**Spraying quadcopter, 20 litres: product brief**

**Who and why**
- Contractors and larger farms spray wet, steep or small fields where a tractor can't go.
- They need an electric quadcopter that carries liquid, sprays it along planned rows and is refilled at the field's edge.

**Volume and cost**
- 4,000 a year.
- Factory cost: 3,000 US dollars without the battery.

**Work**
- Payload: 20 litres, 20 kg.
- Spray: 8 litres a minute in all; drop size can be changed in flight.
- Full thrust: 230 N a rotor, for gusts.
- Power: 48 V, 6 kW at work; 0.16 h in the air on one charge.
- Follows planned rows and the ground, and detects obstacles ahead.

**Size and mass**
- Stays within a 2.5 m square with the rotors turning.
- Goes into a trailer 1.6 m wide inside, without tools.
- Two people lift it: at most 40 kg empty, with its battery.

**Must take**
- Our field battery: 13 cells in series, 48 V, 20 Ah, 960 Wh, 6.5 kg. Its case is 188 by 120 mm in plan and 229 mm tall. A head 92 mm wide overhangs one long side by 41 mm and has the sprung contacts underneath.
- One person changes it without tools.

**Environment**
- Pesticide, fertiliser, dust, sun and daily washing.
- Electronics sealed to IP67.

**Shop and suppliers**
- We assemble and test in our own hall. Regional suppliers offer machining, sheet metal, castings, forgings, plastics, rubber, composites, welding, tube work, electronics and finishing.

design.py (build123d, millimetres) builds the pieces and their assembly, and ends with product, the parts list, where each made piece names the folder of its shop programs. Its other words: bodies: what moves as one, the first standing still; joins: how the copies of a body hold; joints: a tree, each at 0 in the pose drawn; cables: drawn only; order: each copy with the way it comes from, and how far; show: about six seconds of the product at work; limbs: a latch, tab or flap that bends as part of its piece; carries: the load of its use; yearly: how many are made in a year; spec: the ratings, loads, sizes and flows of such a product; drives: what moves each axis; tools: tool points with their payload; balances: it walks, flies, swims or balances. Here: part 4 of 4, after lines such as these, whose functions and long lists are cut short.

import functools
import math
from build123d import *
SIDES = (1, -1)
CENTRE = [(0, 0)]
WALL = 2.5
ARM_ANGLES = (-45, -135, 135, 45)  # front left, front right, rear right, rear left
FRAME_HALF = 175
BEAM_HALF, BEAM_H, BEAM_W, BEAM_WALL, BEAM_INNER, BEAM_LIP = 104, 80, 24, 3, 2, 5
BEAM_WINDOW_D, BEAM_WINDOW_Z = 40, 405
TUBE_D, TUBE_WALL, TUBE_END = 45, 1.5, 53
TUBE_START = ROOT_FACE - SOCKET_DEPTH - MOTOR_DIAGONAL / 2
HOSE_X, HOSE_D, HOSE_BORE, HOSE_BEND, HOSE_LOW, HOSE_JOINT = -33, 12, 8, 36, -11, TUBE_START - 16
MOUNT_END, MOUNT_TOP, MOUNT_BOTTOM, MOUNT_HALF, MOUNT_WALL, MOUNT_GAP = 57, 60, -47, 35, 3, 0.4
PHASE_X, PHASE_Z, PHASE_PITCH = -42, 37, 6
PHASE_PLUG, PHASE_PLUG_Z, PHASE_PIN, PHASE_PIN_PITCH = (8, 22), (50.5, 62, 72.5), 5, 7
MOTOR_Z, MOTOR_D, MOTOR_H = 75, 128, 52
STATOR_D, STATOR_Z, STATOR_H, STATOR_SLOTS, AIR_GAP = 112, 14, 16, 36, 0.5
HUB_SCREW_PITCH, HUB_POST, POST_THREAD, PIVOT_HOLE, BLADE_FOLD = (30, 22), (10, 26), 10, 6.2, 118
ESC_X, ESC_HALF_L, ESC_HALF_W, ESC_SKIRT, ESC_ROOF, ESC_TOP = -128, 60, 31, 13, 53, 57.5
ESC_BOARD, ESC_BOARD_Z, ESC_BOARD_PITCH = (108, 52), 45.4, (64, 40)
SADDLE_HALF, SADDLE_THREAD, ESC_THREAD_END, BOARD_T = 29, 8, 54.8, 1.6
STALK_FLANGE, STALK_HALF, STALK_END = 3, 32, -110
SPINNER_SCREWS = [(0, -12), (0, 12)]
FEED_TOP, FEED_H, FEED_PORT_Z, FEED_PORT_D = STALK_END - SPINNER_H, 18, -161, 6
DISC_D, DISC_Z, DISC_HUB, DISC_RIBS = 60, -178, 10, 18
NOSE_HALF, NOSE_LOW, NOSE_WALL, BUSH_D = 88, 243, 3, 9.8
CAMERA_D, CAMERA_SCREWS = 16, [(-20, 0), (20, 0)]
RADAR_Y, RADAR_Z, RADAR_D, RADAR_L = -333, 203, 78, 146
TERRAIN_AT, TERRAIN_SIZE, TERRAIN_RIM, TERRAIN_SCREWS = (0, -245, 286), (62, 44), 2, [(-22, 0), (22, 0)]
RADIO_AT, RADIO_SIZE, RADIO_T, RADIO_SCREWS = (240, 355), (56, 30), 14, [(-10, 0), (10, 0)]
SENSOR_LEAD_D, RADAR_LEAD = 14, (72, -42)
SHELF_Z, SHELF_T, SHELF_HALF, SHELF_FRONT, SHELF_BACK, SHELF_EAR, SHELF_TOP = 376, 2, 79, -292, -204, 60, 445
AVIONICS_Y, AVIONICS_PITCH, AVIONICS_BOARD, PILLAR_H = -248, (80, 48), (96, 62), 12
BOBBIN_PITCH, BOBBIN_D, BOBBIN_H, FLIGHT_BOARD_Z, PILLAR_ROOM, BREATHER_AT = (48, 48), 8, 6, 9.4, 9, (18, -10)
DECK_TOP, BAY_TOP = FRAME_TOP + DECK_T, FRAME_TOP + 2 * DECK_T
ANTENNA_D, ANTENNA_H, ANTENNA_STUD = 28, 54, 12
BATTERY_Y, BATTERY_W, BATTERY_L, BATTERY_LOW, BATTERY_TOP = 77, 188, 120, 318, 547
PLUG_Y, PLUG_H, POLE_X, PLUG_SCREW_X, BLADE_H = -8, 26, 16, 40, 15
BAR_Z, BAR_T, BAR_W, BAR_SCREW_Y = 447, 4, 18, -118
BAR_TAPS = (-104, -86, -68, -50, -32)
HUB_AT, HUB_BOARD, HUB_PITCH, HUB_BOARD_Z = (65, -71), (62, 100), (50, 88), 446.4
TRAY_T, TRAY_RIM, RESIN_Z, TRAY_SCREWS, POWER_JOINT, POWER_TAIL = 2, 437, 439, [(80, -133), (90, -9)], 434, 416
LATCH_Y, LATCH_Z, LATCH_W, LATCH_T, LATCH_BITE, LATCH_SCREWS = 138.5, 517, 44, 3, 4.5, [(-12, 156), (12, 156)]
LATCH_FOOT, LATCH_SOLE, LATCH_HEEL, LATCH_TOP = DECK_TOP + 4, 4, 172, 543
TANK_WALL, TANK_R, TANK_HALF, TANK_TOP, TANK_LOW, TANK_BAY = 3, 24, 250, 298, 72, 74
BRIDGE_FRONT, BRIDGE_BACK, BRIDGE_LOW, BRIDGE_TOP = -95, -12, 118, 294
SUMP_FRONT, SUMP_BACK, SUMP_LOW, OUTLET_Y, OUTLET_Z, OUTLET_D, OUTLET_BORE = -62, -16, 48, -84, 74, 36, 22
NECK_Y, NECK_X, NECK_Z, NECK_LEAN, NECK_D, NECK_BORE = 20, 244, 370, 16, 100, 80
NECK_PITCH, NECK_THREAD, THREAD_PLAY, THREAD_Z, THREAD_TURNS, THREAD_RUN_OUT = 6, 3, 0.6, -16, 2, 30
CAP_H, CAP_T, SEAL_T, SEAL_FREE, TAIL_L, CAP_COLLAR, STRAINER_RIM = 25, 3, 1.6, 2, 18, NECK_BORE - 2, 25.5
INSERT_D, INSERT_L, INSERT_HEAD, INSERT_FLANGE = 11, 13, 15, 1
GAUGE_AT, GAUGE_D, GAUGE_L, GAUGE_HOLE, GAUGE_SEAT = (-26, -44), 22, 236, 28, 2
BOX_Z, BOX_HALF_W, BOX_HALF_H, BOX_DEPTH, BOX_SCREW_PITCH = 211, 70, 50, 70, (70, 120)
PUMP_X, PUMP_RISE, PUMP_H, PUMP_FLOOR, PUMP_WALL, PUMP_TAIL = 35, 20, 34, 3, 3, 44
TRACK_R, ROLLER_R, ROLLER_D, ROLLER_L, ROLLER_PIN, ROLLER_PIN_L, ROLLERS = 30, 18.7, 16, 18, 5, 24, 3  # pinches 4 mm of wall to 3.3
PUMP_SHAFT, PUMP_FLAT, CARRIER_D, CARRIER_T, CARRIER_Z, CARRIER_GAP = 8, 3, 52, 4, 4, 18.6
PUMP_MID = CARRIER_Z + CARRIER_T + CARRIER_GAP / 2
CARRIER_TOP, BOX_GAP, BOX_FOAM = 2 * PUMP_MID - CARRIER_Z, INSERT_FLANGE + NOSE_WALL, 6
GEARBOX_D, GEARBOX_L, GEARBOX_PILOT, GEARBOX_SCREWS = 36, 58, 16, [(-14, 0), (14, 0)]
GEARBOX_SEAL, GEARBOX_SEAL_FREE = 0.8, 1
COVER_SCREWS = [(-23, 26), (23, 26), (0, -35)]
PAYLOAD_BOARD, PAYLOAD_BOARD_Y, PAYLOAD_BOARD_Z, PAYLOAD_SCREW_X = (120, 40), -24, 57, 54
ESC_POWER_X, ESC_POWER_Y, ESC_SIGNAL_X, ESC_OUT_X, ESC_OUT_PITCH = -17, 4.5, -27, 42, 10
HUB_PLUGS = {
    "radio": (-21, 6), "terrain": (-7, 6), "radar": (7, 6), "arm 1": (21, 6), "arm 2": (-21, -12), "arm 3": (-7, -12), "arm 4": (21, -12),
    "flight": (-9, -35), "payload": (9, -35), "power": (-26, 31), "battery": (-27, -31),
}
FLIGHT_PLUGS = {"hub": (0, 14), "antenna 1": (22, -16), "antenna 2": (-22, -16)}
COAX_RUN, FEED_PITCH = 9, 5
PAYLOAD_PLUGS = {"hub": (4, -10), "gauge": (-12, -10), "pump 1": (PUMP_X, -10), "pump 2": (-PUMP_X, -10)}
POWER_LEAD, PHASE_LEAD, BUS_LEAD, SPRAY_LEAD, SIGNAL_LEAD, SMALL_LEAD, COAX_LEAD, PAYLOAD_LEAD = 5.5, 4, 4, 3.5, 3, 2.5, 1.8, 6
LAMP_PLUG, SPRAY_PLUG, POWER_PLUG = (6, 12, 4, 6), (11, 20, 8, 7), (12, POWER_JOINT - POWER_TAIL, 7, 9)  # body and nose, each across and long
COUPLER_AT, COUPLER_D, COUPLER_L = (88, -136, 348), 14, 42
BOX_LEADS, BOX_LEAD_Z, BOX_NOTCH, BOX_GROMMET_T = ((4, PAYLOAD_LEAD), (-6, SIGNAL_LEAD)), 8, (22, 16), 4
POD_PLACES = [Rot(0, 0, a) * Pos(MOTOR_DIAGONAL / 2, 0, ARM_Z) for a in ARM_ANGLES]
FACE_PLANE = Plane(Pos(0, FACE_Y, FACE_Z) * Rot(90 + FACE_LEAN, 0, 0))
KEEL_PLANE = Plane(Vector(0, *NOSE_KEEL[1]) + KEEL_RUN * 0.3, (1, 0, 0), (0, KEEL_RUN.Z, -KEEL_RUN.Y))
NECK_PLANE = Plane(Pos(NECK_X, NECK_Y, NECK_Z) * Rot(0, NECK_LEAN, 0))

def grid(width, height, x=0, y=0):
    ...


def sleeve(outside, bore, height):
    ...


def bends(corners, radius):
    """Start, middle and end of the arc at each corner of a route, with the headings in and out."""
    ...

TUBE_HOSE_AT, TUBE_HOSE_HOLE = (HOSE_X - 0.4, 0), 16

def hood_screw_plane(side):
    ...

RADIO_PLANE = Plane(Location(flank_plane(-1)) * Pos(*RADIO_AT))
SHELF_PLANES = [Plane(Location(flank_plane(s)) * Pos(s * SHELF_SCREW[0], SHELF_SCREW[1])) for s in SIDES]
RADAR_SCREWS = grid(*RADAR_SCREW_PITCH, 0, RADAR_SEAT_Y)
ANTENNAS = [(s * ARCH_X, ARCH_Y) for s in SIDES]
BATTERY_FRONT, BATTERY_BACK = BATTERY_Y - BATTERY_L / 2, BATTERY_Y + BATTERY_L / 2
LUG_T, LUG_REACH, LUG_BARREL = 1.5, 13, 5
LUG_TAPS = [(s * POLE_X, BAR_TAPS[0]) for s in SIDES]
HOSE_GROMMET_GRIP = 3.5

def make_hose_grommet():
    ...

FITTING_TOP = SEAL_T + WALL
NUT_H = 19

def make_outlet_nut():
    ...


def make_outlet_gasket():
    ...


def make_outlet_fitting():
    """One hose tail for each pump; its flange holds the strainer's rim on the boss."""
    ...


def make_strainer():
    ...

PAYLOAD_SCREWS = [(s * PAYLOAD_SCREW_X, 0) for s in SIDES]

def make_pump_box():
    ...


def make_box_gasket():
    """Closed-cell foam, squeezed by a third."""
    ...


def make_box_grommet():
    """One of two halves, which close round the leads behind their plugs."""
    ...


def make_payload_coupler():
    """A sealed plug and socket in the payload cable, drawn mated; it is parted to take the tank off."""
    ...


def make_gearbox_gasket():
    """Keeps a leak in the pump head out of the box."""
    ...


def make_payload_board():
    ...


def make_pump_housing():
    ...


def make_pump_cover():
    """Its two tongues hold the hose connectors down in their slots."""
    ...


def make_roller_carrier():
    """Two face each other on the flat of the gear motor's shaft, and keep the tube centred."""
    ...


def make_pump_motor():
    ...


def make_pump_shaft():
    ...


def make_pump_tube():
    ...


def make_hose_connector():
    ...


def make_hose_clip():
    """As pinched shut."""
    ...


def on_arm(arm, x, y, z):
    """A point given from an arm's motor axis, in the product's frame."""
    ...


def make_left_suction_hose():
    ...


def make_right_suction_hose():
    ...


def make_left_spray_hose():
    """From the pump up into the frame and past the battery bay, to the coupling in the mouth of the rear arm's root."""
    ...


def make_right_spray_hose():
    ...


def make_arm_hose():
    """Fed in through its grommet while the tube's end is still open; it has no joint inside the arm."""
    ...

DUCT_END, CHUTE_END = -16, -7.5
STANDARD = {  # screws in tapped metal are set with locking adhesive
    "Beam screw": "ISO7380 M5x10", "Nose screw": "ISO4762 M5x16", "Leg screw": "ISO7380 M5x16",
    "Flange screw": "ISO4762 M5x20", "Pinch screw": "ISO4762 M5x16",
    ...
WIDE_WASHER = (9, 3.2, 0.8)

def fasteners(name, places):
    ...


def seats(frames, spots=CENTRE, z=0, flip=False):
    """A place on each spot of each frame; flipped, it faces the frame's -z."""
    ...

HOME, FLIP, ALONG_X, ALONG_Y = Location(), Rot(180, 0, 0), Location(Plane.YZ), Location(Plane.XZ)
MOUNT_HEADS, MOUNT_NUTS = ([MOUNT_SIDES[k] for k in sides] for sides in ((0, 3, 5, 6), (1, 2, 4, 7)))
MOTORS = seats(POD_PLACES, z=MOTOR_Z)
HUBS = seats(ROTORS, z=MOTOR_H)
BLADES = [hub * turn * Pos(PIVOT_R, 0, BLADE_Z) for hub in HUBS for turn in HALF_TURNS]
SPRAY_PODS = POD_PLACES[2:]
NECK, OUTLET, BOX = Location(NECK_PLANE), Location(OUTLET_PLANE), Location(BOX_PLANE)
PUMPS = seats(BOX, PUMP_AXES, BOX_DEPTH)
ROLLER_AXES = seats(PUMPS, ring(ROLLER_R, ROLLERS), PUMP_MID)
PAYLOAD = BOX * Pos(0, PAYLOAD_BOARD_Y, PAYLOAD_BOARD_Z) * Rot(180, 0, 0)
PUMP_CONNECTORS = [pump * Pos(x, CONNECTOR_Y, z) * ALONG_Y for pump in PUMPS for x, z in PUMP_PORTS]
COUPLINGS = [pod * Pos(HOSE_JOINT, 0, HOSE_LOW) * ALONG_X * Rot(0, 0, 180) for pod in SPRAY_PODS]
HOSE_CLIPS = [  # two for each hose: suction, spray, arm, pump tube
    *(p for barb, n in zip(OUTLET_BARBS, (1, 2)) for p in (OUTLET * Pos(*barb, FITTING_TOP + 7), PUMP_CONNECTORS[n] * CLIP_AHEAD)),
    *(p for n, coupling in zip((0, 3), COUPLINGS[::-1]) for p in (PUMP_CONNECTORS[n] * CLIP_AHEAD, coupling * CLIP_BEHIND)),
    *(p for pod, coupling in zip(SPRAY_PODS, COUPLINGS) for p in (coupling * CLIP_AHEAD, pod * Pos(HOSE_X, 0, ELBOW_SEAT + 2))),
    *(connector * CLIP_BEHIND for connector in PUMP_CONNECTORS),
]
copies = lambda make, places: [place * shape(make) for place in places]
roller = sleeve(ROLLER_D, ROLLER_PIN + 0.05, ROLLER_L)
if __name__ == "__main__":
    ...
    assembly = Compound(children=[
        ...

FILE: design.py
        OUTLET * make_outlet_fitting(),  # Outlet fitting-1
        OUTLET * make_outlet_gasket(),  # Outlet gasket-1
        OUTLET * make_outlet_nut(),  # Outlet nut-1
        OUTLET * Pos(0, 0, SEAL_T) * make_strainer(),  # Strainer-1
        BOX * make_pump_box(),  # Pump box-1
        BOX * Pos(0, 0, -BOX_GAP) * make_box_gasket(),  # Box gasket-1
        *copies(make_box_grommet, [BOX * Location(Plane((0, BOX_HALF_H - 1.4, BOX_LEAD_Z), (-1, 0, 0), (0, 1, 0))) * turn for turn in (HOME, FLIP)]),  # Box grommet
        Pos(COUPLER_AT) * make_payload_coupler(),  # Payload coupler-1
        *fasteners("Box screw", seats(BOX, grid(*BOX_SCREW_PITCH), 3)),  # Box screw
        PAYLOAD * make_payload_board(),  # Payload board-1
        *fasteners("Payload board screw", seats(PAYLOAD, PAYLOAD_SCREWS, BOARD_T)),  # Payload board screw
        *copies(make_gearbox_gasket, seats(PUMPS, z=-WALL - GEARBOX_SEAL_FREE)),  # Gearbox gasket
        *copies(make_pump_motor, seats(PUMPS, z=-WALL - GEARBOX_SEAL)),  # Pump motor
        *copies(make_pump_shaft, PUMPS),  # Pump shaft
        *copies(make_pump_housing, PUMPS),  # Pump housing
        *fasteners("Gearbox screw", seats(PUMPS, GEARBOX_SCREWS, PUMP_FLOOR)),  # Gearbox screw
        *copies(make_roller_carrier, seats(PUMPS, z=CARRIER_Z) + seats(PUMPS, z=CARRIER_TOP, flip=True)),  # Roller carrier
        *fasteners("Carrier screw", seats(PUMPS, z=CARRIER_TOP + WIDE_WASHER[2])),  # Carrier screw
        *[place * sleeve(*WIDE_WASHER) for place in seats(SPRAY_PODS, z=DISC_Z, flip=True) + seats(PUMPS, z=CARRIER_TOP)],  # Shaft washer
        *fasteners("Roller pin", seats(ROLLER_AXES, z=-ROLLER_PIN_L / 2)),  # Roller pin
        *[place * roller for place in seats(ROLLER_AXES, z=-ROLLER_L / 2)],  # Pump roller
        *copies(make_pump_tube, seats(PUMPS, z=PUMP_MID)),  # Pump tube
        *copies(make_hose_connector, PUMP_CONNECTORS + COUPLINGS),  # Hose connector
        *copies(make_pump_cover, PUMPS),  # Pump cover
        *fasteners("Cover screw", seats(PUMPS, COVER_SCREWS, PUMP_H + WALL)),  # Cover screw
        *copies(make_hose_clip, HOSE_CLIPS),  # Hose clip
        HOME * make_left_suction_hose(),  # Left suction hose-1
        HOME * make_right_suction_hose(),  # Right suction hose-1
        HOME * make_left_spray_hose(),  # Left spray hose-1
        HOME * make_right_spray_hose(),  # Right spray hose-1
        *copies(make_arm_hose, SPRAY_PODS),  # Arm hose
        *copies(make_hose_grommet, seats(SPRAY_PODS, [TUBE_HOSE_AT], HOSE_GROMMET_GRIP - TUBE_D / 2, True)),  # Hose grommet
    ])


# ---------------------------------------------------------------- pieces

NYLON, CASTING, ALLOY, PROFILE, ACETAL = "PA6-GF30", "aluminium A380", "aluminium 6061-T6", "aluminium 6063-T6", "acetal (POM)"
BLACK, RED, WHITE, COATED, ANODISED = "#1e1f22 plastic", "#e8262a plastic", "#f1f0ea plastic", "#26272a paint", "#232427 anodised"
MADE = {
    "Crossbeam": (PROFILE, ANODISED), "Side beam": (PROFILE, ANODISED), "Arm root": (CASTING, COATED), "Half flange": (CASTING, COATED),
    "Arm tube": (ALLOY, ANODISED), "Right cheek": (NYLON, BLACK), "Left cheek": (NYLON, BLACK), "Motor foot": (ALLOY, ANODISED),
    "Damper": ("rubber EPDM", "black rubber"), "Damper tube": ("stainless steel 304", "stainless steel"), "Tip guard": ("ASA", RED), "Screw bush": (ALLOY, "aluminium"),
    "Motor base": (CASTING, COATED), "Motor bell": (CASTING, COATED), "Motor shaft": ("stainless steel 303", "stainless steel"),
    "Bearing ring": (ALLOY, "aluminium"), "Shaft spacer": (ALLOY, "aluminium"), "Bell spacer": (ALLOY, "aluminium"),
    "Blade hub": (ALLOY, ANODISED), "Clamp plate": (ALLOY, ANODISED), "CCW blade": (NYLON, "#2b2e36 plastic"), "CW blade": (NYLON, "#2b2e36 plastic"),
    "CCW core": (NYLON, "#2b2e36 plastic"), "CW core": (NYLON, "#2b2e36 plastic"),
    "Blade peg": (ALLOY, ANODISED), "Pivot sleeve": ("stainless steel 303", "stainless steel"), "Wear washer": ("PET", BLACK),
    "Controller housing": (CASTING, COATED), "Controller strap": (CASTING, COATED), "Controller saddle": (CASTING, COATED),
    "Controller lid": ("PA6-GF30 V0", BLACK), "Controller board": ("FR4", "green"),
    **{name: ("rubber EPDM", "black rubber") for name in ("Lead grommet", "Lid seal", "Spout grommet", "Box grommet")}, "Box gasket": ("foam", "black rubber"),
    "Atomizer stalk": (NYLON, BLACK), "Feed ring": (ACETAL, BLACK), "Spray disc": (ACETAL, BLACK),
    "Nose frame": (NYLON, BLACK), "Hood": ("ASA", RED), "Front panel": ("ASA", "#0e0e10 plastic"), "Left scoop": ("ASA", BLACK), "Right scoop": ("ASA", BLACK),
    "Avionics shelf": ("aluminium 5052-H32", "aluminium"), "Flight controller case": (CASTING, "aluminium"), "Case gasket": ("rubber EPDM", "black rubber"),
    "Flight board": ("FR4", "green"), "Hub board": ("FR4", "green"), "Hub tray": ("PA6-GF30 V0", BLACK),
    "Deck": ("PA6-GF30 V0", BLACK), "Antenna arch": (NYLON, BLACK), "Battery bay": ("PA6-GF30 V0", BLACK), "Battery latch": (ACETAL, BLACK), "Bus bar": ("copper", "tin"),
    "Left leg": (ALLOY, COATED), "Right leg": (ALLOY, COATED), "Leg socket": (ALLOY, ANODISED), "Tank clamp": (PROFILE, ANODISED),
    "Tank": ("HDPE", WHITE), "Filler cap": ("PP", WHITE), "Cap gasket": ("foam", "white rubber"),
    "Outlet fitting": ("PP", WHITE), "Outlet gasket": ("rubber FKM", "black rubber"), "Gearbox gasket": ("rubber FKM", "black rubber"),
    "Pump box": (NYLON, BLACK), "Payload board": ("FR4", "green"), "Pump housing": (NYLON, BLACK), "Pump cover": (NYLON, BLACK), "Roller carrier": (NYLON, BLACK),
}


def threads(plane, spots, d, pitch, z0, z1, male=False):
    ends = [[list(plane.from_local_coords((x, y, z))) for z in (z0, z1)] for x, y in spots]
    return [{"male": male, "d": d, "pitch": pitch, "from": a, "to": b} for a, b in ends]


def bought(name, material, finish, grams, **more):
    return {"bought": name, "material": material, "finish": finish, "grams": grams, **more}


ROTOR_MOTOR = "frameless outrunner motor 112 x 16, epoxy-coated windings, 36 slots 42 poles, 85 rpm/V, 48 V 1500 W"
PUMP_MOTOR = "brushless planetary gear motor 36 mm, 10:1, 920 rpm, with driver limited to 3 A and speed output, 48 V 80 W"
SPRAY_MOTOR = "sealed brushless motor 40 x 42 with driver, 16000 rpm, 48 V 250 W"
SOCKET = "two-pole blade battery socket with data contacts, 60 V 250 A, 400 A for 30 s"
PHASE_CONNECTOR = "sealed three-pole bullet connector 5 mm, 60 V 60 A, 100 A for 30 s"
HOSE = "reinforced silicone hose 8 x 12"
SPRING_STEEL = "stainless spring steel 301"
PIECES = {
    **{name: {"folder": name.lower().replace(" ", "_"), "material": material, "finish": finish} for name, (material, finish) in MADE.items()},
    **{name: {"bought": spec, "finish": "black zinc steel" if spec.startswith("TAPPING") or name == "Camera screw" else "stainless steel"} for name, spec in STANDARD.items()},
    "Bearing outer ring": {"bought": "BEARING 6902"},
    "Bearing inner ring": {"bought": "BEARING 6902"},
    "Circlip": bought("circlip DIN 471 15 x 1", SPRING_STEEL, "stainless steel", 1, flexible=True),
    "Bearing spring": bought("wave spring washer 22.6 x 27.6 x 0.3, free height 2.7, 40 N as fitted", SPRING_STEEL, "stainless steel", 0.5, flexible=True),
    "Bell spring": bought("wave spring washer 15.4 x 19.2 x 0.25, free height 1.9, 30 N as fitted", SPRING_STEEL, "stainless steel", 0.2, flexible=True),
    "Pivot spring": bought("disc spring DIN 2093 C 20, 10.2 x 20 x 0.5, free height 1.15, 210 N as fitted", SPRING_STEEL, "stainless steel", 0.9, flexible=True),
    "Beam pin": bought("slotted spring pin ISO 8752 6 x 24", SPRING_STEEL, "stainless steel", 3.2),
    "Clamp pin": bought("slotted spring pin ISO 8752 6 x 12", SPRING_STEEL, "stainless steel", 1.6),
    "Phase socket": bought(PHASE_CONNECTOR, "PA6", BLACK, 8),
    "Phase plug": bought(PHASE_CONNECTOR, "PA6", BLACK, 8),
    "Lamp plug": bought("sealed two-pole cable plug 6 mm, 1 A", "PA6", BLACK, 1),
    "Atomizer plug": bought("sealed three-pole cable plug 11 mm, 60 V 8 A", "PA6", BLACK, 4),
    "Power socket": bought("sealed and keyed bullet socket 7 mm with M6 stud, 60 V 120 A", "brass C360", BLACK, 7, threads=threads(Plane.XY, CENTRE, 6, 1, BAR_Z, BAR_Z + BAR_T, True)),
    "Power plug": bought("sealed, keyed and latching bullet plug 7 mm, 60 V 120 A", "brass C360", BLACK, 7),
    "Payload coupler": bought("sealed eight-pole cable coupler 14 x 42, 60 V 9 A", "PA6", RED, 10),
    "Potting": bought("flame-retardant polyurethane potting resin", "TPU", BLACK, 215),
    "Bobbin": bought("rubber vibration mount 8 x 6, M3 male and female", "silicone", "grey rubber", 1.2, threads=threads(Plane.XY, CENTRE, 3, 0.5, 0, 4) + threads(Plane.XY, CENTRE, 3, 0.5, BOBBIN_H, BOBBIN_H + 6, True)),
    "Breather": bought("snap-in membrane vent 4 mm", "PA6", BLACK, 0.2),
    "Lid washer": bought("bonded sealing washer M3", "stainless steel 304", "stainless steel", 0.2),
    "Window grommet": bought("rubber sleeve grommet 36 x 40 x 27", "rubber EPDM", "black rubber", 9),
    "Hose grommet": bought("open rubber grommet 13 x 16 x 3.5", "rubber EPDM", "black rubber", 1),
    "Stator": bought(ROTOR_MOTOR, "electrical steel M270-35A", "copper", 760),
    "Magnet ring": bought(ROTOR_MOTOR, "steel C45", "nickel", 225),
    "Thermal pad": bought("self-adhesive thermal pad 42 x 30 x 4", "silicone", "grey rubber", 11),
    "Arm lamp": bought("sealed LED arm lamp 12 V 2 W", "PC", "#c9ccd0 plastic", 30),
    "Atomizer motor": bought(SPRAY_MOTOR, ALLOY, ANODISED, 190, threads=threads(Plane.XY, SPINNER_SCREWS, 3, 0.5, STALK_END, STALK_END - 8) + threads(Plane.XY, SPINNER_SCREWS, 3, 0.5, FEED_TOP, FEED_TOP + 8)),
    "Atomizer shaft": bought(SPRAY_MOTOR, "stainless steel 316", "stainless steel", 7, threads=threads(Plane.XY, CENTRE, 3, 0.5, DISC_Z + 0.3, DISC_Z + 10)),
    "Feed elbow": bought("barbed elbow 6 mm with 8 mm hose tail", ACETAL, BLACK, 2),
    "Camera": bought("sealed pilot camera 12 V 2 W", "PC", "#30343c plastic", 30, threads=threads(Plane.XY, CAMERA_SCREWS, 3, 0.5, -NOSE_WALL, -NOSE_WALL - 8)),
    "Radar": bought("scanning obstacle radar 24 GHz, 12 V 12 W", "PC", "#34363a plastic", 520, threads=threads(Plane.XY, RADAR_SCREWS, 4, 0.7, NOSE_LOW, NOSE_LOW - 13)),
    "Terrain sensor": bought("terrain radar and optical flow sensor 12 V 3 W", "PC", BLACK, 55, threads=threads(Plane.XY, TERRAIN_SCREWS, 3, 0.5, 0, 8)),
    "Pillar": bought("hexagon spacer M3 x 12, male and female", "brass C360", "nickel", 2.5, threads=threads(Plane.XY, CENTRE, 3, 0.5, 0, 7) + threads(Plane.XY, CENTRE, 3, 0.5, PILLAR_H, PILLAR_H + 6, True)),
    "Grommet": bought("rubber grommet 5 x 9 x 3", "rubber EPDM", "black rubber", 1),
    "Antenna": bought("passive helical RTK antenna, M12 stud", "ASA", "#4a4d54 plastic", 40, threads=threads(Plane.XY, CENTRE, ANTENNA_STUD, 1.75, 0, -12, True)),
    "Battery": bought("lithium battery pack 13S 48 V 20 Ah 960 Wh with protection board, fuse, thermistor, precharge, CAN fuel gauge and power switch", "PC-ABS", "#3c4250 plastic", 6500),
    "Battery socket": bought(SOCKET, "PBT-GF30", BLACK, 50),
    "Socket pole": bought(SOCKET, "copper", "gold", 30, threads=threads(Plane.XY, CENTRE, 5, 0.8, BAR_Z + BAR_T, BAR_Z + 15)),
    "Cable lug": bought("crimp terminal lug M4, to 2.5 mm2", "copper", "tin", 2),
    "Tank insert": bought("blind spin-weld fitting 11 mm with stainless M5 insert", "HDPE", WHITE, 3, threads=threads(Plane.XY, CENTRE, 5, 0.8, INSERT_FLANGE, -10.5)),
    "Outlet boss": bought("spin-weld tank boss M36 x 2", "HDPE", WHITE, 14, threads=threads(Plane.XY, CENTRE, OUTLET_D, 2, 0, -16, True)),
    "Outlet nut": bought("union nut M36 x 2", "PP", BLACK, 9, threads=threads(Plane.XY, CENTRE, OUTLET_D, 2, FITTING_TOP + CAP_T - NUT_H, FITTING_TOP)),
    "Phase grommet": bought("open rubber grommet 19 x 22 x 2.5", "rubber EPDM", "black rubber", 1),
    "Gauge grommet": bought("tank grommet 22 x 28 x 3", "rubber FKM", "black rubber", 4),
    "Blanking plug": bought("cavity plug 3.8 mm", "PP", BLACK, 0.1),
    "Hose clip": bought("stepless ear clip 13.3 x 5", "stainless steel 304", "stainless steel", 1, flexible=True),
    "Shaft washer": bought("wide washer DIN 9021 M3", "stainless steel 304", "stainless steel", 0.4),
    "Radio": bought("control and video link radio with built-in antennas 12 V 4 W", "PC", BLACK, 35, threads=threads(Plane.XY, RADIO_SCREWS, 3, 0.5, -NOSE_WALL, -NOSE_WALL - 8)),
    "Vent valve": bought("push-in umbrella vent valve 8 mm", "silicone", WHITE, 1),
    "Level gauge": bought("float level sensor 236 mm, barbed for a 22 mm grommet", "PP", BLACK, 35),
    "Strainer": bought("strainer thimble 20 x 60 with rim, 50 mesh", "stainless steel 316", "stainless steel", 6),
    "Pump motor": bought(PUMP_MOTOR, "steel C45", "zinc steel", 250, threads=threads(Plane.XY, GEARBOX_SCREWS, 3, 0.5, 0, -9)),
    "Pump shaft": bought(PUMP_MOTOR, "stainless steel 420", "stainless steel", 18, threads=threads(Plane.XY, CENTRE, 3, 0.5, CARRIER_TOP - 0.4, CARRIER_TOP - 10)),
    "Pump roller": bought("ball-bearing track roller 5 x 16 x 18", "stainless steel 420", "stainless steel", 20),
    "Pump tube": bought("peristaltic pump tube 8 x 12", "silicone", "#e6d9a8 plastic", 11, flexible=True, tube=HOSE_D),
    "Hose connector": bought("straight hose connector 8 mm", "PP", WHITE, 1),
    **{f"{side} {use} hose": bought(f"{HOSE}, {use} length", "silicone", "#ece6cf plastic", grams, flexible=True, tube=HOSE_D) for side in ("Left", "Right") for use, grams in (("suction", 13), ("spray", 50))},
    "Arm hose": bought(f"{HOSE}, arm length", "silicone", "#ece6cf plastic", 55, flexible=True, tube=HOSE_D),
}


# ---------------------------------------------------------------- bodies, joints and order

UP, DOWN, FORE, AFT, LEFT, RIGHT = (Vector(v) for v in ((0, 0, 1), (0, 0, -1), (0, -1, 0), (0, 1, 0), (1, 0, 0), (-1, 0, 0)))
ARMS, PAIR = range(len(ARM_ANGLES)), range(2)


def each(name, count=1, unit=0):
    """The copies of a piece that belong to one unit."""
    return [f"{name}-{unit * count + k + 1}" for k in range(count)]


def one(name, unit=0):
    return each(name, 1, unit)[0]


def put(names, way=None, travel=40):
    names = [names] if isinstance(names, str) else names
    return {"put": names, "from": list(way), "travel": travel} if way is not None else {"put": names}


def threaded(names):
    return {"put": names, "in_place": "threaded"}


def group(name, steps, way, travel):
    return [{"group": name, "steps": steps}, put("@" + name, way, travel)]


def blades(arm, shot="blade"):
    return each(f"CW {shot}" if arm % 2 else f"CCW {shot}", 2, arm // 2)


def hinge(name, on, place, **more):
    return {"name": name, "type": "hinge", "on": on, "moves": name, "at": list(place.position), "axis": list(place.z_axis.direction), **more}


ROTOR_PIECES = {
    "Motor bell": 1, "Magnet ring": 1, "Motor shaft": 1, "Shaft spacer": 1, "Bell spacer": 1, "Bell spring": 1, "Circlip": 1, "Bearing inner ring": 2, "Blade hub": 1, "Hub screw": 4,
    "Clamp plate": 1, "Plate screw": 2, "Pivot sleeve": 2, "Wear washer": 4, "Pivot spring": 2, "Pivot washer": 2, "Pivot bolt": 2, "Pivot nut": 2,
}
BODIES = {
    "frame": ["Crossbeam-1"],
    **{f"rotor {k + 1}": [c for name, count in ROTOR_PIECES.items() for c in each(name, count, k)] for k in ARMS},
    **{f"blade {2 * k + n + 1}": [blades(k)[n], blades(k, "core")[n], one("Blade peg", 2 * k + n)] for k in ARMS for n in PAIR},
    **{f"disc {k + 1}": [one(name, k) for name in ("Atomizer shaft", "Spray disc", "Shaft washer", "Disc screw")] for k in PAIR},
    **{f"pump {k + 1}": [one("Pump shaft", k), one("Carrier screw", k), one("Shaft washer", k + 2), one("Roller carrier", k), one("Roller carrier", k + 2), *each("Roller pin", ROLLERS, k)] for k in PAIR},
    **{f"roller {k + 1}": [one("Pump roller", k)] for k in range(2 * ROLLERS)},
    "battery": ["Battery-1"],
    "cap": ["Filler cap-1", "Cap gasket-1", "Vent valve-1"],
}
LATCH_OPEN = 7
JOINTS = [
    *(hinge(f"rotor {k + 1}", "frame", MOTORS[k] * Pos(0, 0, STATOR_Z)) for k in ARMS),
    *(hinge(f"blade {2 * k + n + 1}", f"rotor {k + 1}", BLADES[2 * k + n], range=[-BLADE_FOLD, BLADE_FOLD], holds_by=[one("Wear washer", 4 * k + 2 + n), blades(k)[n]]) for k in ARMS for n in PAIR),
    *(hinge(f"disc {k + 1}", "frame", SPRAY_PODS[k] * Pos(0, 0, FEED_TOP)) for k in PAIR),
    *(hinge(f"pump {k + 1}", "frame", PUMPS[k]) for k in PAIR),
    *(hinge(f"roller {k + 1}", f"pump {k // ROLLERS + 1}", place) for k, place in enumerate(ROLLER_AXES)),
    # Seated, the battery is held by its latch; the hand holds it only on the way in and out
    {"name": "battery", "type": "slide", "on": "frame", "moves": "battery", "at": [0, BATTERY_Y, BATTERY_LOW], "axis": list(UP), "range": [0, 230], "comes_out": True, "holds_by": "hand", "after": {"latch": LATCH_OPEN}},
    {**hinge("cap", "frame", NECK, range=[0, 1080]), "type": "screw", "pitch": NECK_PITCH, "comes_out": True},
]
DRIVES = [
    *({"joint": f"rotor {k + 1}", "by": [one("Stator", k), one("Magnet ring", k)], "rated": 6, "peak": 12, "speed": 18000} for k in ARMS),
    *({"joint": f"disc {k + 1}", "by": [one("Atomizer motor", k), one("Atomizer shaft", k)], "rated": 0.148, "peak": 0.2, "speed": 96000} for k in PAIR),
    *({"joint": f"pump {k + 1}", "by": [one("Pump motor", k), one("Pump shaft", k)], "rated": 0.7, "peak": 1.8, "speed": 5520} for k in PAIR),
]
HOSES = [f"{side} {use} hose-1" for use in ("suction", "spray") for side in ("Left", "Right")] + each("Arm hose", 2) + each("Pump tube", 2)
BEAMS = dict(zip(each("Crossbeam", 2) + each("Side beam", 2), (FORE, AFT, LEFT, RIGHT)))
JOINS = [
    *([one(a, k), one(b, k), how] for k in ARMS for a, b, how in (
        ("Stator", "Motor base", "glue"), ("Magnet ring", "Motor bell", "glue"), ("Motor shaft", "Motor bell", "press"), ("Circlip", "Motor shaft", "snap"),
        ("Controller strap", "Arm tube", "glue"), ("Controller saddle", "Arm tube", "glue"), ("Thermal pad", "Controller housing", "glue"),
        ("Lead grommet", "Controller housing", "press"), ("Lid seal", "Controller lid", "press"), ("Spout grommet", "Controller lid", "press"),
        ("Phase grommet", "Motor base", "snap"), ("Lamp plug", "Arm lamp", "press"),
    )),
    *([pin, beam, "press"] for k, beam in enumerate(BEAMS) for pin in each("Beam pin", 4, k)),
    *([one("Bearing outer ring", 2 * k + 1), one("Motor base", k), "press"] for k in ARMS),
    *([plug, socket, "press"] for plug, socket in zip(each("Power plug", 8), each("Power socket", 8))),
    *([one(a, k), one(b, k), "press"] for k in PAIR for a, b in (("Clamp pin", "Tank clamp"), ("Atomizer plug", "Atomizer motor"))),
    *([one("Hose grommet", k), one("Arm tube", k + 2), "snap"] for k in PAIR),
    ["Window grommet-1", "Nose frame-1", "snap"], ["Breather-1", "Case gasket-1", "snap"], ["Potting-1", "Hub tray-1", "glue"],
    *([flange, one("Arm tube", k), "clamp"] for k in ARMS for flange in each("Half flange", 2, k)),
    *([blades(k)[n], mate, how] for k in ARMS for n in PAIR for mate, how in ((one("Blade peg", 2 * k + n), "glue"), (blades(k, "core")[n], "overmould"))),
    *([one("Feed elbow", k), one("Feed ring", k), "snap"] for k in PAIR),
    *([connector, one("Pump tube", k), "press"] for k in PAIR for connector in each("Hose connector", 2, k)),
    *([fitting, "Tank-1", "weld"] for fitting in ["Outlet boss-1", *each("Tank insert", 8)]),  # spun in until it melts, with no filler
    ["Gauge grommet-1", "Tank-1", "snap"], ["Vent valve-1", "Filler cap-1", "snap"],
    ["Box gasket-1", "Pump box-1", "glue"], *([half, "Pump box-1", "glue"] for half in each("Box grommet", 2)),
    *([one("Blanking plug", k), one("Lead grommet", k), "press"] for k in PAIR),
    *([clip, hose, "clamp"] for k, hose in enumerate(HOSES) for clip in each("Hose clip", 2, k)),
    *([a, b, "press"] for a, b in (  # rubber and hose are stretched over a barb or collar
        ("Level gauge-1", "Gauge grommet-1"), ("Cap gasket-1", "Filler cap-1"),
        ("Left suction hose-1", "Outlet fitting-1"), ("Left suction hose-1", "Hose connector-2"),
        ("Right suction hose-1", "Outlet fitting-1"), ("Right suction hose-1", "Hose connector-3"),
        ("Left spray hose-1", "Hose connector-1"), ("Left spray hose-1", "Hose connector-6"), ("Arm hose-2", "Hose connector-6"), ("Arm hose-2", "Feed elbow-2"),
        ("Right spray hose-1", "Hose connector-4"), ("Right spray hose-1", "Hose connector-5"), ("Arm hose-1", "Hose connector-5"), ("Arm hose-1", "Feed elbow-1"),
    )),
]


def motor_steps(k):
    bearing = lambda n: put([one("Bearing outer ring", 2 * k + n), one("Bearing inner ring", 2 * k + n)], DOWN, 45)
    bell = [put(one("Motor bell", k)), put(one("Magnet ring", k), DOWN), put(one("Motor shaft", k), UP, 60), *(put(one(name, k), DOWN, 45) for name in ("Bell spring", "Bell spacer"))]
    return [
        put(one("Motor base", k)), put(one("Phase grommet", k), UP), bearing(1), put(one("Shaft spacer", k), DOWN), bearing(0), put(one("Stator", k), UP),
        *group(f"bell {k + 1}", bell, UP, 60),
        *(put(one(name, k), DOWN) for name in ("Circlip", "Bearing spring", "Bearing ring", "Motor foot")), put(each("Base screw", 4, k), DOWN, 60),
    ]


def arm_steps(k):
    out, right = POD_PLACES[k].x_axis.direction, -POD_PLACES[k].y_axis.direction
    head = MOUNT_HEADS[k].z_axis.direction
    controller = [
        put(one("Controller housing", k)), put(one("Lead grommet", k), out), *([put(one("Blanking plug", k), out)] if k in PAIR else []),
        *(put(one(name, k), DOWN) for name in ("Thermal pad", "Controller board")),
        *group(f"lid {k + 1}", [put(one("Controller lid", k)), put([one("Lid seal", k), one("Spout grommet", k)], UP)], DOWN, 40),
        put(each("Lid washer", 4, k), DOWN), put(each("Lid screw", 4, k), DOWN),
    ]
    both = lambda name: [put(each(name, 2, 2 * k), right), put(each(name, 2, 2 * k + 1), -right)]
    arm = [
        put(one("Arm tube", k)), put(one("Controller strap", k), out, 250), put(one("Controller saddle", k), UP),
        *group(f"controller {k + 1}", controller, UP, 50), *both("Controller screw"),
        *([put(one("Hose grommet", k - 2), DOWN), threaded([one("Arm hose", k - 2)]), put(one("Hose connector", k + 2), -out)] if k > 1 else []),
        put(one("Right cheek", k), right, 60), put([one("Phase socket", k), one("Phase plug", k)], -right),
        *group(f"motor {k + 1}", [*motor_steps(k), *both("Damper"), put(each("Damper tube", 2, k), right, 60)], -right, 110),
        put(one("Left cheek", k), -right, 80),
        put(each("Tube washer", 2, k), head), put(each("Tube washer", 2, k + 4), -head), put(each("Tube bolt", 2, k), head, 90), put(each("Tube nut", 2, k), -head),
        *both("Foot washer"), put(each("Foot bolt", 2, k), head, 90), put(each("Foot nut", 2, k), -head),
        *group(f"guard {k + 1}", [put(one("Tip guard", k)), put(one("Arm lamp", k), -out), put(one("Lamp plug", k), -out)], out, 40), put(each("Guard screw", 2, k), out),
    ]
    return [
        *group(f"arm {k + 1}", arm, out, 90),
        put(one("Half flange", 2 * k), -right), put(one("Half flange", 2 * k + 1), right),
        put(one("Pinch screw", 2 * k), -right), put(one("Pinch screw", 2 * k + 1), right), put(each("Flange screw", 4, k), out),
    ]

def propeller_steps(k):
    moulded = lambda n: group(f"blade moulding {2 * k + n + 1}", [put(blades(k, "core")[n]), put(blades(k)[n], UP)], UP, 50)
    clamp = [
        put(one("Blade hub", k)), put(each("Pivot sleeve", 2, k), UP), put(each("Wear washer", 2, 2 * k), UP), *moulded(0), *moulded(1),
        put(each("Blade peg", 2, k), UP), put(each("Wear washer", 2, 2 * k + 1), UP), put(each("Pivot spring", 2, k), UP), put(one("Clamp plate", k), UP),
        put(each("Plate screw", 2, k), UP), put(each("Pivot washer", 2, k), UP), put(each("Pivot bolt", 2, k), UP), put(each("Pivot nut", 2, k), DOWN),
    ]
    return [*group(f"propeller {k + 1}", clamp, UP, 40), put(each("Hub screw", 4, k), UP, 50)]


def atomizer_steps(k):
    head = [
        put(one("Atomizer stalk", k)), put([one("Atomizer motor", k), one("Atomizer shaft", k)], DOWN), put(each("Atomizer screw", 2, k), UP, 100),
        put(one("Atomizer plug", k), UP, 80), put(one("Feed ring", k), DOWN), put(each("Atomizer screw", 2, k + 2), DOWN), put(one("Feed elbow", k), -SPRAY_PODS[k].x_axis.direction),
        put(one("Spray disc", k), DOWN), put(one("Shaft washer", k), DOWN), put(one("Disc screw", k), DOWN),
    ]
    return [*group(f"atomizer {k + 1}", head, DOWN, 40), put(each("Stalk screw", 4, k), DOWN)]


def pump_steps(k):
    rotor = [put(one("Roller carrier", k)), put(each("Roller pin", ROLLERS, k), FORE), put(each("Pump roller", ROLLERS, k), FORE), put(one("Roller carrier", k + 2), FORE)]
    return [
        put(one("Gearbox gasket", k), AFT, 80), put([one("Pump motor", k), one("Pump shaft", k)], AFT, 110), put(one("Pump housing", k), FORE), put(each("Gearbox screw", 2, k), FORE, 50),
        *group(f"pump rotor {k + 1}", rotor, FORE, 40), put(one("Shaft washer", k + 2), FORE), put(one("Carrier screw", k), FORE),
        put(each("Hose connector", 2, k), FORE), threaded([one("Pump tube", k)]), threaded(each("Hose clip", 2, k + 6)),  # rolled in by turning the rotor
        put(one("Pump cover", k), FORE), put(each("Cover screw", 3, k), FORE),
    ]


def hose_steps(k):  # each hose is pushed on its tails with its clips already on it, and these are then pinched
    return [threaded(HOSES[2 * k : 2 * k + 2]), threaded(each("Hose clip", 4, k))]


FRAME_STEPS = [
    put("Crossbeam-1"), put("Arm root-1", LEFT, 60), put("Arm root-2", RIGHT, 60), put(each("Side beam", 2), AFT, 60),
    *group("rear beam", [put("Crossbeam-2"), put("Arm root-3", RIGHT, 60), put("Arm root-4", LEFT, 60), put(each("Beam pin", 4, 1), AFT)], AFT, 60),
    *(put(each("Beam pin", 4, k), way) for k, (beam, way) in enumerate(BEAMS.items()) if beam != "Crossbeam-2"),
    *(put(each("Beam screw", 4, k), way) for k, way in enumerate((FORE, LEFT, RIGHT, AFT, AFT))),
]
DECK_STEPS = [
    put("Deck-1"), put(["Battery socket-1", *each("Socket pole", 2)], UP, 90), put(each("Socket screw", 2), UP), put("Hub tray-1", DOWN), put(each("Tray screw", 2), DOWN),
    put(each("Bus bar", 2), DOWN), put(each("Pole screw", 2) + each("Bar screw", 2), DOWN), put(each("Power socket", 8), DOWN),
    put("Hub board-1", DOWN), put(each("Hub board screw", 4), DOWN), put(each("Cable lug", 2), DOWN), put(each("Lug screw", 2), DOWN), {"put": ["Potting-1"], "in_place": "poured"},
    put(each("Grommet", 2), UP), put(each("Antenna", 2), UP), put(each("Antenna nut", 2), DOWN),
    put("Battery bay-1", UP, 230), put(each("Bay screw", 4), UP), put(each("Antenna arch", 2), UP, 80), put(each("Arch screw", 4), UP),
]
NOSE_STEPS = [
    put("Nose frame-1"), put("Radar-1", DOWN), put(each("Radar screw", 4), UP),
    put("Terrain sensor-1", DOWN), put(each("Terrain screw", 2), UP),
    put(each("Screw bush", 4), AFT), put("Radio-1", -RADIO_PLANE.z_dir), put(each("Radio screw", 2), RADIO_PLANE.z_dir),
    put("Camera-1", -FACE_PLANE.z_dir, 20), put("Front panel-1", FACE_PLANE.z_dir), put(each("Camera screw", 2), FACE_PLANE.z_dir),
]
FLANK_STEPS = [
    step for k, (scoop, plane) in enumerate(zip(("Left scoop-1", "Right scoop-1"), SHELF_PLANES))
    for step in (put(one("Shelf screw", k), plane.z_dir), put(one("Shelf nut", k), -plane.z_dir, 12), put(scoop, plane.z_dir, 20), put(each("Scoop screw", 2, k), plane.z_dir, 20))
]
AVIONICS_STEPS = [
    put("Flight controller case-1"), put(each("Bobbin", 4), DOWN), put(each("Pillar", 4), DOWN), put("Flight board-1", DOWN), put(each("Flight board screw", 4), DOWN),
    *group("case floor", [put("Case gasket-1"), put("Breather-1", UP)], DOWN, 40), put("Avionics shelf-1", DOWN, 90), put(each("Pillar screw", 4), DOWN),
]
PUMP_UNIT_STEPS = [
    put("Pump box-1"), put("Payload board-1", AFT, 70), put(each("Payload board screw", 2), AFT, 70), *pump_steps(0), *pump_steps(1),
    put("Box grommet-1", AFT), put("Box grommet-2", AFT), put("Box gasket-1", AFT),
]
PAYLOAD_STEPS = [
    put("Tank-1"), put("Outlet boss-1", FORE, 180), put(each("Tank insert", 2), LEFT), put(each("Tank insert", 2, 1), RIGHT), put(each("Tank insert", 4, 1), FORE),
    put("Gauge grommet-1", UP), put("Level gauge-1", UP, 250),
    *(put(name, FORE, 210) for name in ("Strainer-1", "Outlet gasket-1", "Outlet fitting-1", "Outlet nut-1")),
    put(each("Screw bush", 4, 1), FORE), *group("pump unit", PUMP_UNIT_STEPS, FORE, 150), put(each("Box screw", 4), FORE, 150), *hose_steps(0),
    {"put": ["Left leg-1"], "path": [[0, NECK_Y, 0], [150, 0, 0]]}, put("Right leg-1", RIGHT, 150), put(each("Tank clamp", 2), DOWN, 50), put(each("Clamp screw", 2), LEFT), put(each("Clamp screw", 2, 1), RIGHT), put(each("Clamp pin", 2), DOWN),
    put(["Leg socket-1", "Leg socket-4"], FORE, 50), put(["Leg socket-2", "Leg socket-3"], AFT, 50),
    put(each("Leg bolt", 2), LEFT, 50), put(each("Leg bolt", 2, 1), RIGHT, 50), put(each("Leg nut", 2), RIGHT), put(each("Leg nut", 2, 1), LEFT),
]
ORDER = [
    *FRAME_STEPS,
    *group("nose", NOSE_STEPS, FORE, 40), put("Window grommet-1", AFT), *group("avionics", AVIONICS_STEPS, UP, 120), put(each("Nose screw", 4), FORE), *FLANK_STEPS,
    *(step for k in ARMS for step in arm_steps(k)),
    *group("deck", DECK_STEPS, UP, 170), put(each("Deck screw", 8), UP), put("Battery latch-1", UP), put(each("Latch screw", 2), UP),
    put(each("Power plug", 8), DOWN), threaded(["Payload coupler-1"]),  # all leads are plugged in from below, while the frame is still open
    *atomizer_steps(0), *atomizer_steps(1), threaded(each("Hose clip", 4, 2)),
    *group("payload", PAYLOAD_STEPS, DOWN, 60), put(each("Leg screw", 4), LEFT), put(each("Leg screw", 4, 1), RIGHT), *hose_steps(1),
    put("Hood-1", UP, 230), *(put(one("Hood screw", k), hood_screw_plane(s).z_dir) for k, s in enumerate(SIDES)),
    *(step for k in ARMS for step in propeller_steps(k)),
    {"group": "filler", "steps": [put("Filler cap-1"), put("Cap gasket-1", -NECK_PLANE.z_dir), put("Vent valve-1", NECK_PLANE.z_dir)]},
    {**put("@filler", NECK_PLANE.z_dir, CAP_H + 1), "lead": NECK_PITCH, "at": list(NECK_PLANE.origin)},
    put("Battery-1", UP, 240),
]


# ---------------------------------------------------------------- cables


def cable(d, colour, *corners):
    """A lead along a route, bent at a little over three diameters."""
    first, last = (Vector(corners[k + 1]) - Vector(corners[k]) for k in (0, -2))
    arcs = [pair for start, _, end, come, go in bends(corners, 3.2 * d) for pair in ((start, come), (end, go))]
    points = [(Vector(corners[0]), first.normalized()), *arcs, (Vector(corners[-1]), last.normalized())]
    return {"d": d, "finish": f"{colour} rubber", "through": [["frame", list(p), list(way)] for p, way in points]}


RISER_Y, LOOM_Z = -196, 410


def from_hub(plug, z=LOOM_Z):
    x, y = HUB_PLUGS[plug]
    return [(HUB_AT[0] + x, HUB_AT[1] - y, height) for height in (HUB_BOARD_Z, z)]


def from_flight(plug, z):
    x, y = FLIGHT_PLUGS[plug]
    return [(x, AVIONICS_Y - y, height) for height in (SHELF_Z + SHELF_T + FLIGHT_BOARD_Z, z)]


def through_window(x, low, rise):
    return [(x, RISER_Y, low), (x, RISER_Y, BEAM_WINDOW_Z + rise), (x, BEAM_W + 14 - FRAME_HALF, BEAM_WINDOW_Z + rise)]


def to_payload(plug):
    x, y = PAYLOAD_PLUGS[plug]
    return [(PAYLOAD * Pos(x, y, z)).position for z in (PAYLOAD_BOARD_Z - BOX_LEAD_Z, BOARD_T)]


def arm_cables(k):
    on = lambda *points: [on_arm(k, *p) for p in points]
    side, rear, mouth = (1, -1, -1, 1)[k], k > 1, TUBE_START - 45
    leave = lambda n: [(ESC_X + ESC_OUT_X, n * ESC_OUT_PITCH, ESC_BOARD_Z), (-75, n * PHASE_PITCH, PHASE_Z)]
    leads = []
    for pole, colour in zip(SIDES, ("red", "black")):
        x, y, z = pole * POLE_X, BAR_TAPS[k + 1], 397 if pole == side else 390
        lane, riser = pole * ESC_POWER_Y, ESC_X + ESC_POWER_X
        detour = [(side * 125 - lane, y, z)] if rear else [(side * 90, y + lane, z)]
        leads.append(cable(POWER_LEAD, colour, (x, y, POWER_TAIL), (x, y, z), *detour, *on((mouth, lane, 1), (riser, lane, 1), (riser, lane, ESC_BOARD_Z))))
    riser = ESC_X + ESC_SIGNAL_X
    detour = ([], [(30, -106, LOOM_Z), (-70, -110, 424)], [(30, -14, LOOM_Z), (-135, -14, 424)], [(135, -40, 424)])[k]
    leads.append(cable(BUS_LEAD, "black", *from_hub(f"arm {k + 1}"), *detour, *on((mouth, 0, 9), (riser, 0, 9), (riser, 0, ESC_BOARD_Z))))
    for n in (-1, 0, 1):
        pin = n * PHASE_PIN_PITCH
        leads.append(cable(PHASE_LEAD, "black", *on(*leave(n), (PHASE_X, n * PHASE_PITCH, PHASE_Z), (PHASE_X, pin, PHASE_PLUG_Z[0]))))
        leads.append(cable(PHASE_LEAD, "black", *on((PHASE_X, pin, PHASE_PLUG_Z[2]), (PHASE_X, pin, MOTOR_Z + STATOR_Z - 3))))
    leads.append(cable(SMALL_LEAD, "black", *on(*leave(-2), (-52, -12, PHASE_Z), (-38, -12, 31), (30, 0, 31), (MOUNT_END - LAMP_PLUG[1], 0, 31))))
    if rear:
        round_tube = [(-38, 14, 31), (-12, 16, 31), (0, 27, 14), (0, 27, -14), (0, 14, -28), (0, 0, -34)]
        leads.append(cable(SPRAY_LEAD, "black", *on(*leave(2), (-52, 12, PHASE_Z), *round_tube, (0, 0, STALK_END + SPRAY_PLUG[1]))))
    return leads


def body_cables():
    face, keel, radio = (plane.from_local_coords for plane in (FACE_PLANE, KEEL_PLANE, RADIO_PLANE))
    notch, coupler, in_resin = BRIDGE_FRONT - BOX_GAP - BOX_LEAD_Z, COUPLER_AT[:2], BAR_Z - LUG_BARREL / 2 - 0.5
    to_hub = lambda plug, x, low, rise: [*through_window(x, low, rise), (46 + x, -114, LOOM_Z + rise / 2), *from_hub(plug)[::-1]]
    leads = [
        cable(BUS_LEAD, "black", *from_flight("hub", 360), *to_hub("flight", 0, 360, -2)),
        cable(SIGNAL_LEAD, "black", radio((0, -5, -NOSE_WALL - RADIO_T)), radio((0, -5, -50)), *to_hub("radio", -11, 352, -2)),
        cable(SIGNAL_LEAD, "black", radio((RADIO_SIZE[0] / 2, 0, -10)), radio((52, 0, -10)), face((-6, 0, -55)), face((-6, 0, -NOSE_WALL - 20))),
        cable(SIGNAL_LEAD, "black", TERRAIN_AT, (*TERRAIN_AT[:2], 335), *to_hub("terrain", -5, 350, -9)),
        cable(5, "red", (RADAR_L / 2 + 2, RADAR_Y, RADAR_Z), (94, RADAR_Y, RADAR_Z), (94, -290, 250), keel((*RADAR_LEAD, 26)), keel((*RADAR_LEAD, -20)), *to_hub("radar", 9, 350, -6)),
        cable(PAYLOAD_LEAD, "red", *from_hub("payload"), (*coupler, LOOM_Z), (*coupler, 334), (80, -236, 266), (40, -218, 266), (22, -190, 285), (4, notch, 292), *to_payload("hub")),
        cable(SIGNAL_LEAD, "black", (*GAUGE_AT, BRIDGE_TOP + 8), (*GAUGE_AT, BRIDGE_TOP + 20), (-6, notch, BRIDGE_TOP + 20), (-6, notch, 245), *to_payload("gauge")),
        cable(SIGNAL_LEAD, "black", (0, PLUG_Y, DECK_TOP), (0, PLUG_Y, in_resin - 2), (32, -28, in_resin - 2), from_hub("battery")[0]),
    ]
    feed_x, feed_y, _ = from_hub("power")[0]
    for k, (side, colour) in enumerate(zip(SIDES, ("red", "black"))):
        x, y = LUG_TAPS[k][0] + LUG_REACH, LUG_TAPS[k][1]
        past_lug = [(x + 12, y + 8, in_resin), (30, y + 8, in_resin)] * k
        leads.append(cable(SIGNAL_LEAD, colour, (x, y, in_resin), (x + 5, y, in_resin), *past_lug, (feed_x, feed_y - side * FEED_PITCH / 2, HUB_BOARD_Z)))
        (x, y, z), low = from_flight(f"antenna {k + 1}", 366)
        jack = [(x - side * COAX_RUN, y, z - 1.5), (x, y, z - 1.5), low]
        leads.append(cable(COAX_LEAD, "black", *jack, *through_window(side * 6, 366, 11), (side * 145, -70, 432), (*ANTENNAS[k], 432), (*ANTENNAS[k], DECK_TOP - 12)))
        leads.append(cable(SIGNAL_LEAD, "black", (PUMPS[k] * Pos(0, 1 - GEARBOX_D / 2, 3 - GEARBOX_L)).position, *to_payload(f"pump {k + 1}")))
    return leads


def flying(turns, spray):
    """Diagonal rotors turn the same way."""
    return {
        **{f"rotor {k + 1}": 360 * turns * (-1) ** k for k in ARMS},
        **{f"disc {k + 1}": -1440 * spray for k in PAIR},
        **{f"pump {k + 1}": -360 * spray * s for k, s in enumerate(SIDES)},
        **{f"roller {k + 1}": 1080 * spray * SIDES[k // ROLLERS] for k in range(2 * ROLLERS)},
    }


product = {
    "name": "Agricultural spraying quadcopter, 20 litres",
    "yearly": 4000,
    "pieces": PIECES,
    "bodies": BODIES,
    "joins": JOINS,
    "joints": JOINTS,
    "limbs": [{
        "name": "latch", "of": "Battery latch-1", "box": [[-LATCH_W, BATTERY_BACK - 5, LATCH_FOOT + 6], [LATCH_W, LATCH_Y + 8, LATCH_TOP + 1]],
        "at": [0, LATCH_Y + LATCH_T / 2, LATCH_FOOT + 6], "axis": list(RIGHT), "range": [0, LATCH_OPEN],
    }],
    "drives": DRIVES,
    "tools": [{"on": "Tank-1", "at": [0, 0, (TANK_LOW + TANK_TOP) / 2], "payload_kg": 20}],
    "balances": True,
    # 48 V, 130 A in hover and 370 A for seconds: battery (fuse, precharge, power button) > socket > potted bus bars > bullet plugs > 6 mm2 leads > four controller boards.
    # 48 V, 8 A fuse on the hub board: through the red payload cable the payload board, with a 3.5 A fuse for each pump motor.
    # 12 V, 3 A, from the hub board behind a 2 A fuse: radar, terrain sensor, radio, and through the radio the camera.
    # 12 V, 1 A, from a second converter behind a 1 A fuse: the flight board alone, which through a diode also draws on the 3 A rail.
    # 12 V, 1 A, on each controller board: gate drivers and lamp.
    # 3.3 V: a regulator on each board, for its processor, clock, CAN transceivers, sensors or level gauge.
    # Rotor motors: three phase leads each, through a plug in the mount; sensorless, limited by three shunts and a thermistor, braked electrically.
    # Atomizer motors: 48 V through an 8 A fuse and a speed signal from the rear controller boards. Antennas: coaxial leads to the flight board.
    # Two CAN buses: one for the rotors alone, one for battery gauge, payload, radar, terrain sensor and radio.
    # Stop: the battery's button cuts all power; the flight board's arming line, which runs with the rotors' CAN pair, shuts the gate drivers.
    "cables": [lead for k in ARMS for lead in arm_cables(k)] + body_cables(),
    "order": ORDER,
    "show": [
        {"light": True, "seconds": 0.5},
        {"move": flying(2, 0), "seconds": 1.5},
        {"move": flying(14, 4), "seconds": 4, "steady": True},
    ],
    "carries": [{"on": ["Tank-1"], "newtons": 200}],
    "spec": {
        "grams": 29000,  # empty, with its battery
        "volts": 48, "watts": 6000, "ip": 67, "run_hours": 0.16,
        "loads": [{"on": one("Blade hub", k), "newtons": 230, "way": list(UP), "at": list(HUBS[k].position)} for k in ARMS],  # full thrust
        "flows": [{"of": "water", "bar": 1, "in": [0, SUMP_FRONT + 5, OUTLET_Z], "out": list(on_arm(k, DUCT_END + 2, 0, FEED_PORT_Z)), "bore": 4} for k in (2, 3)],
    },
}
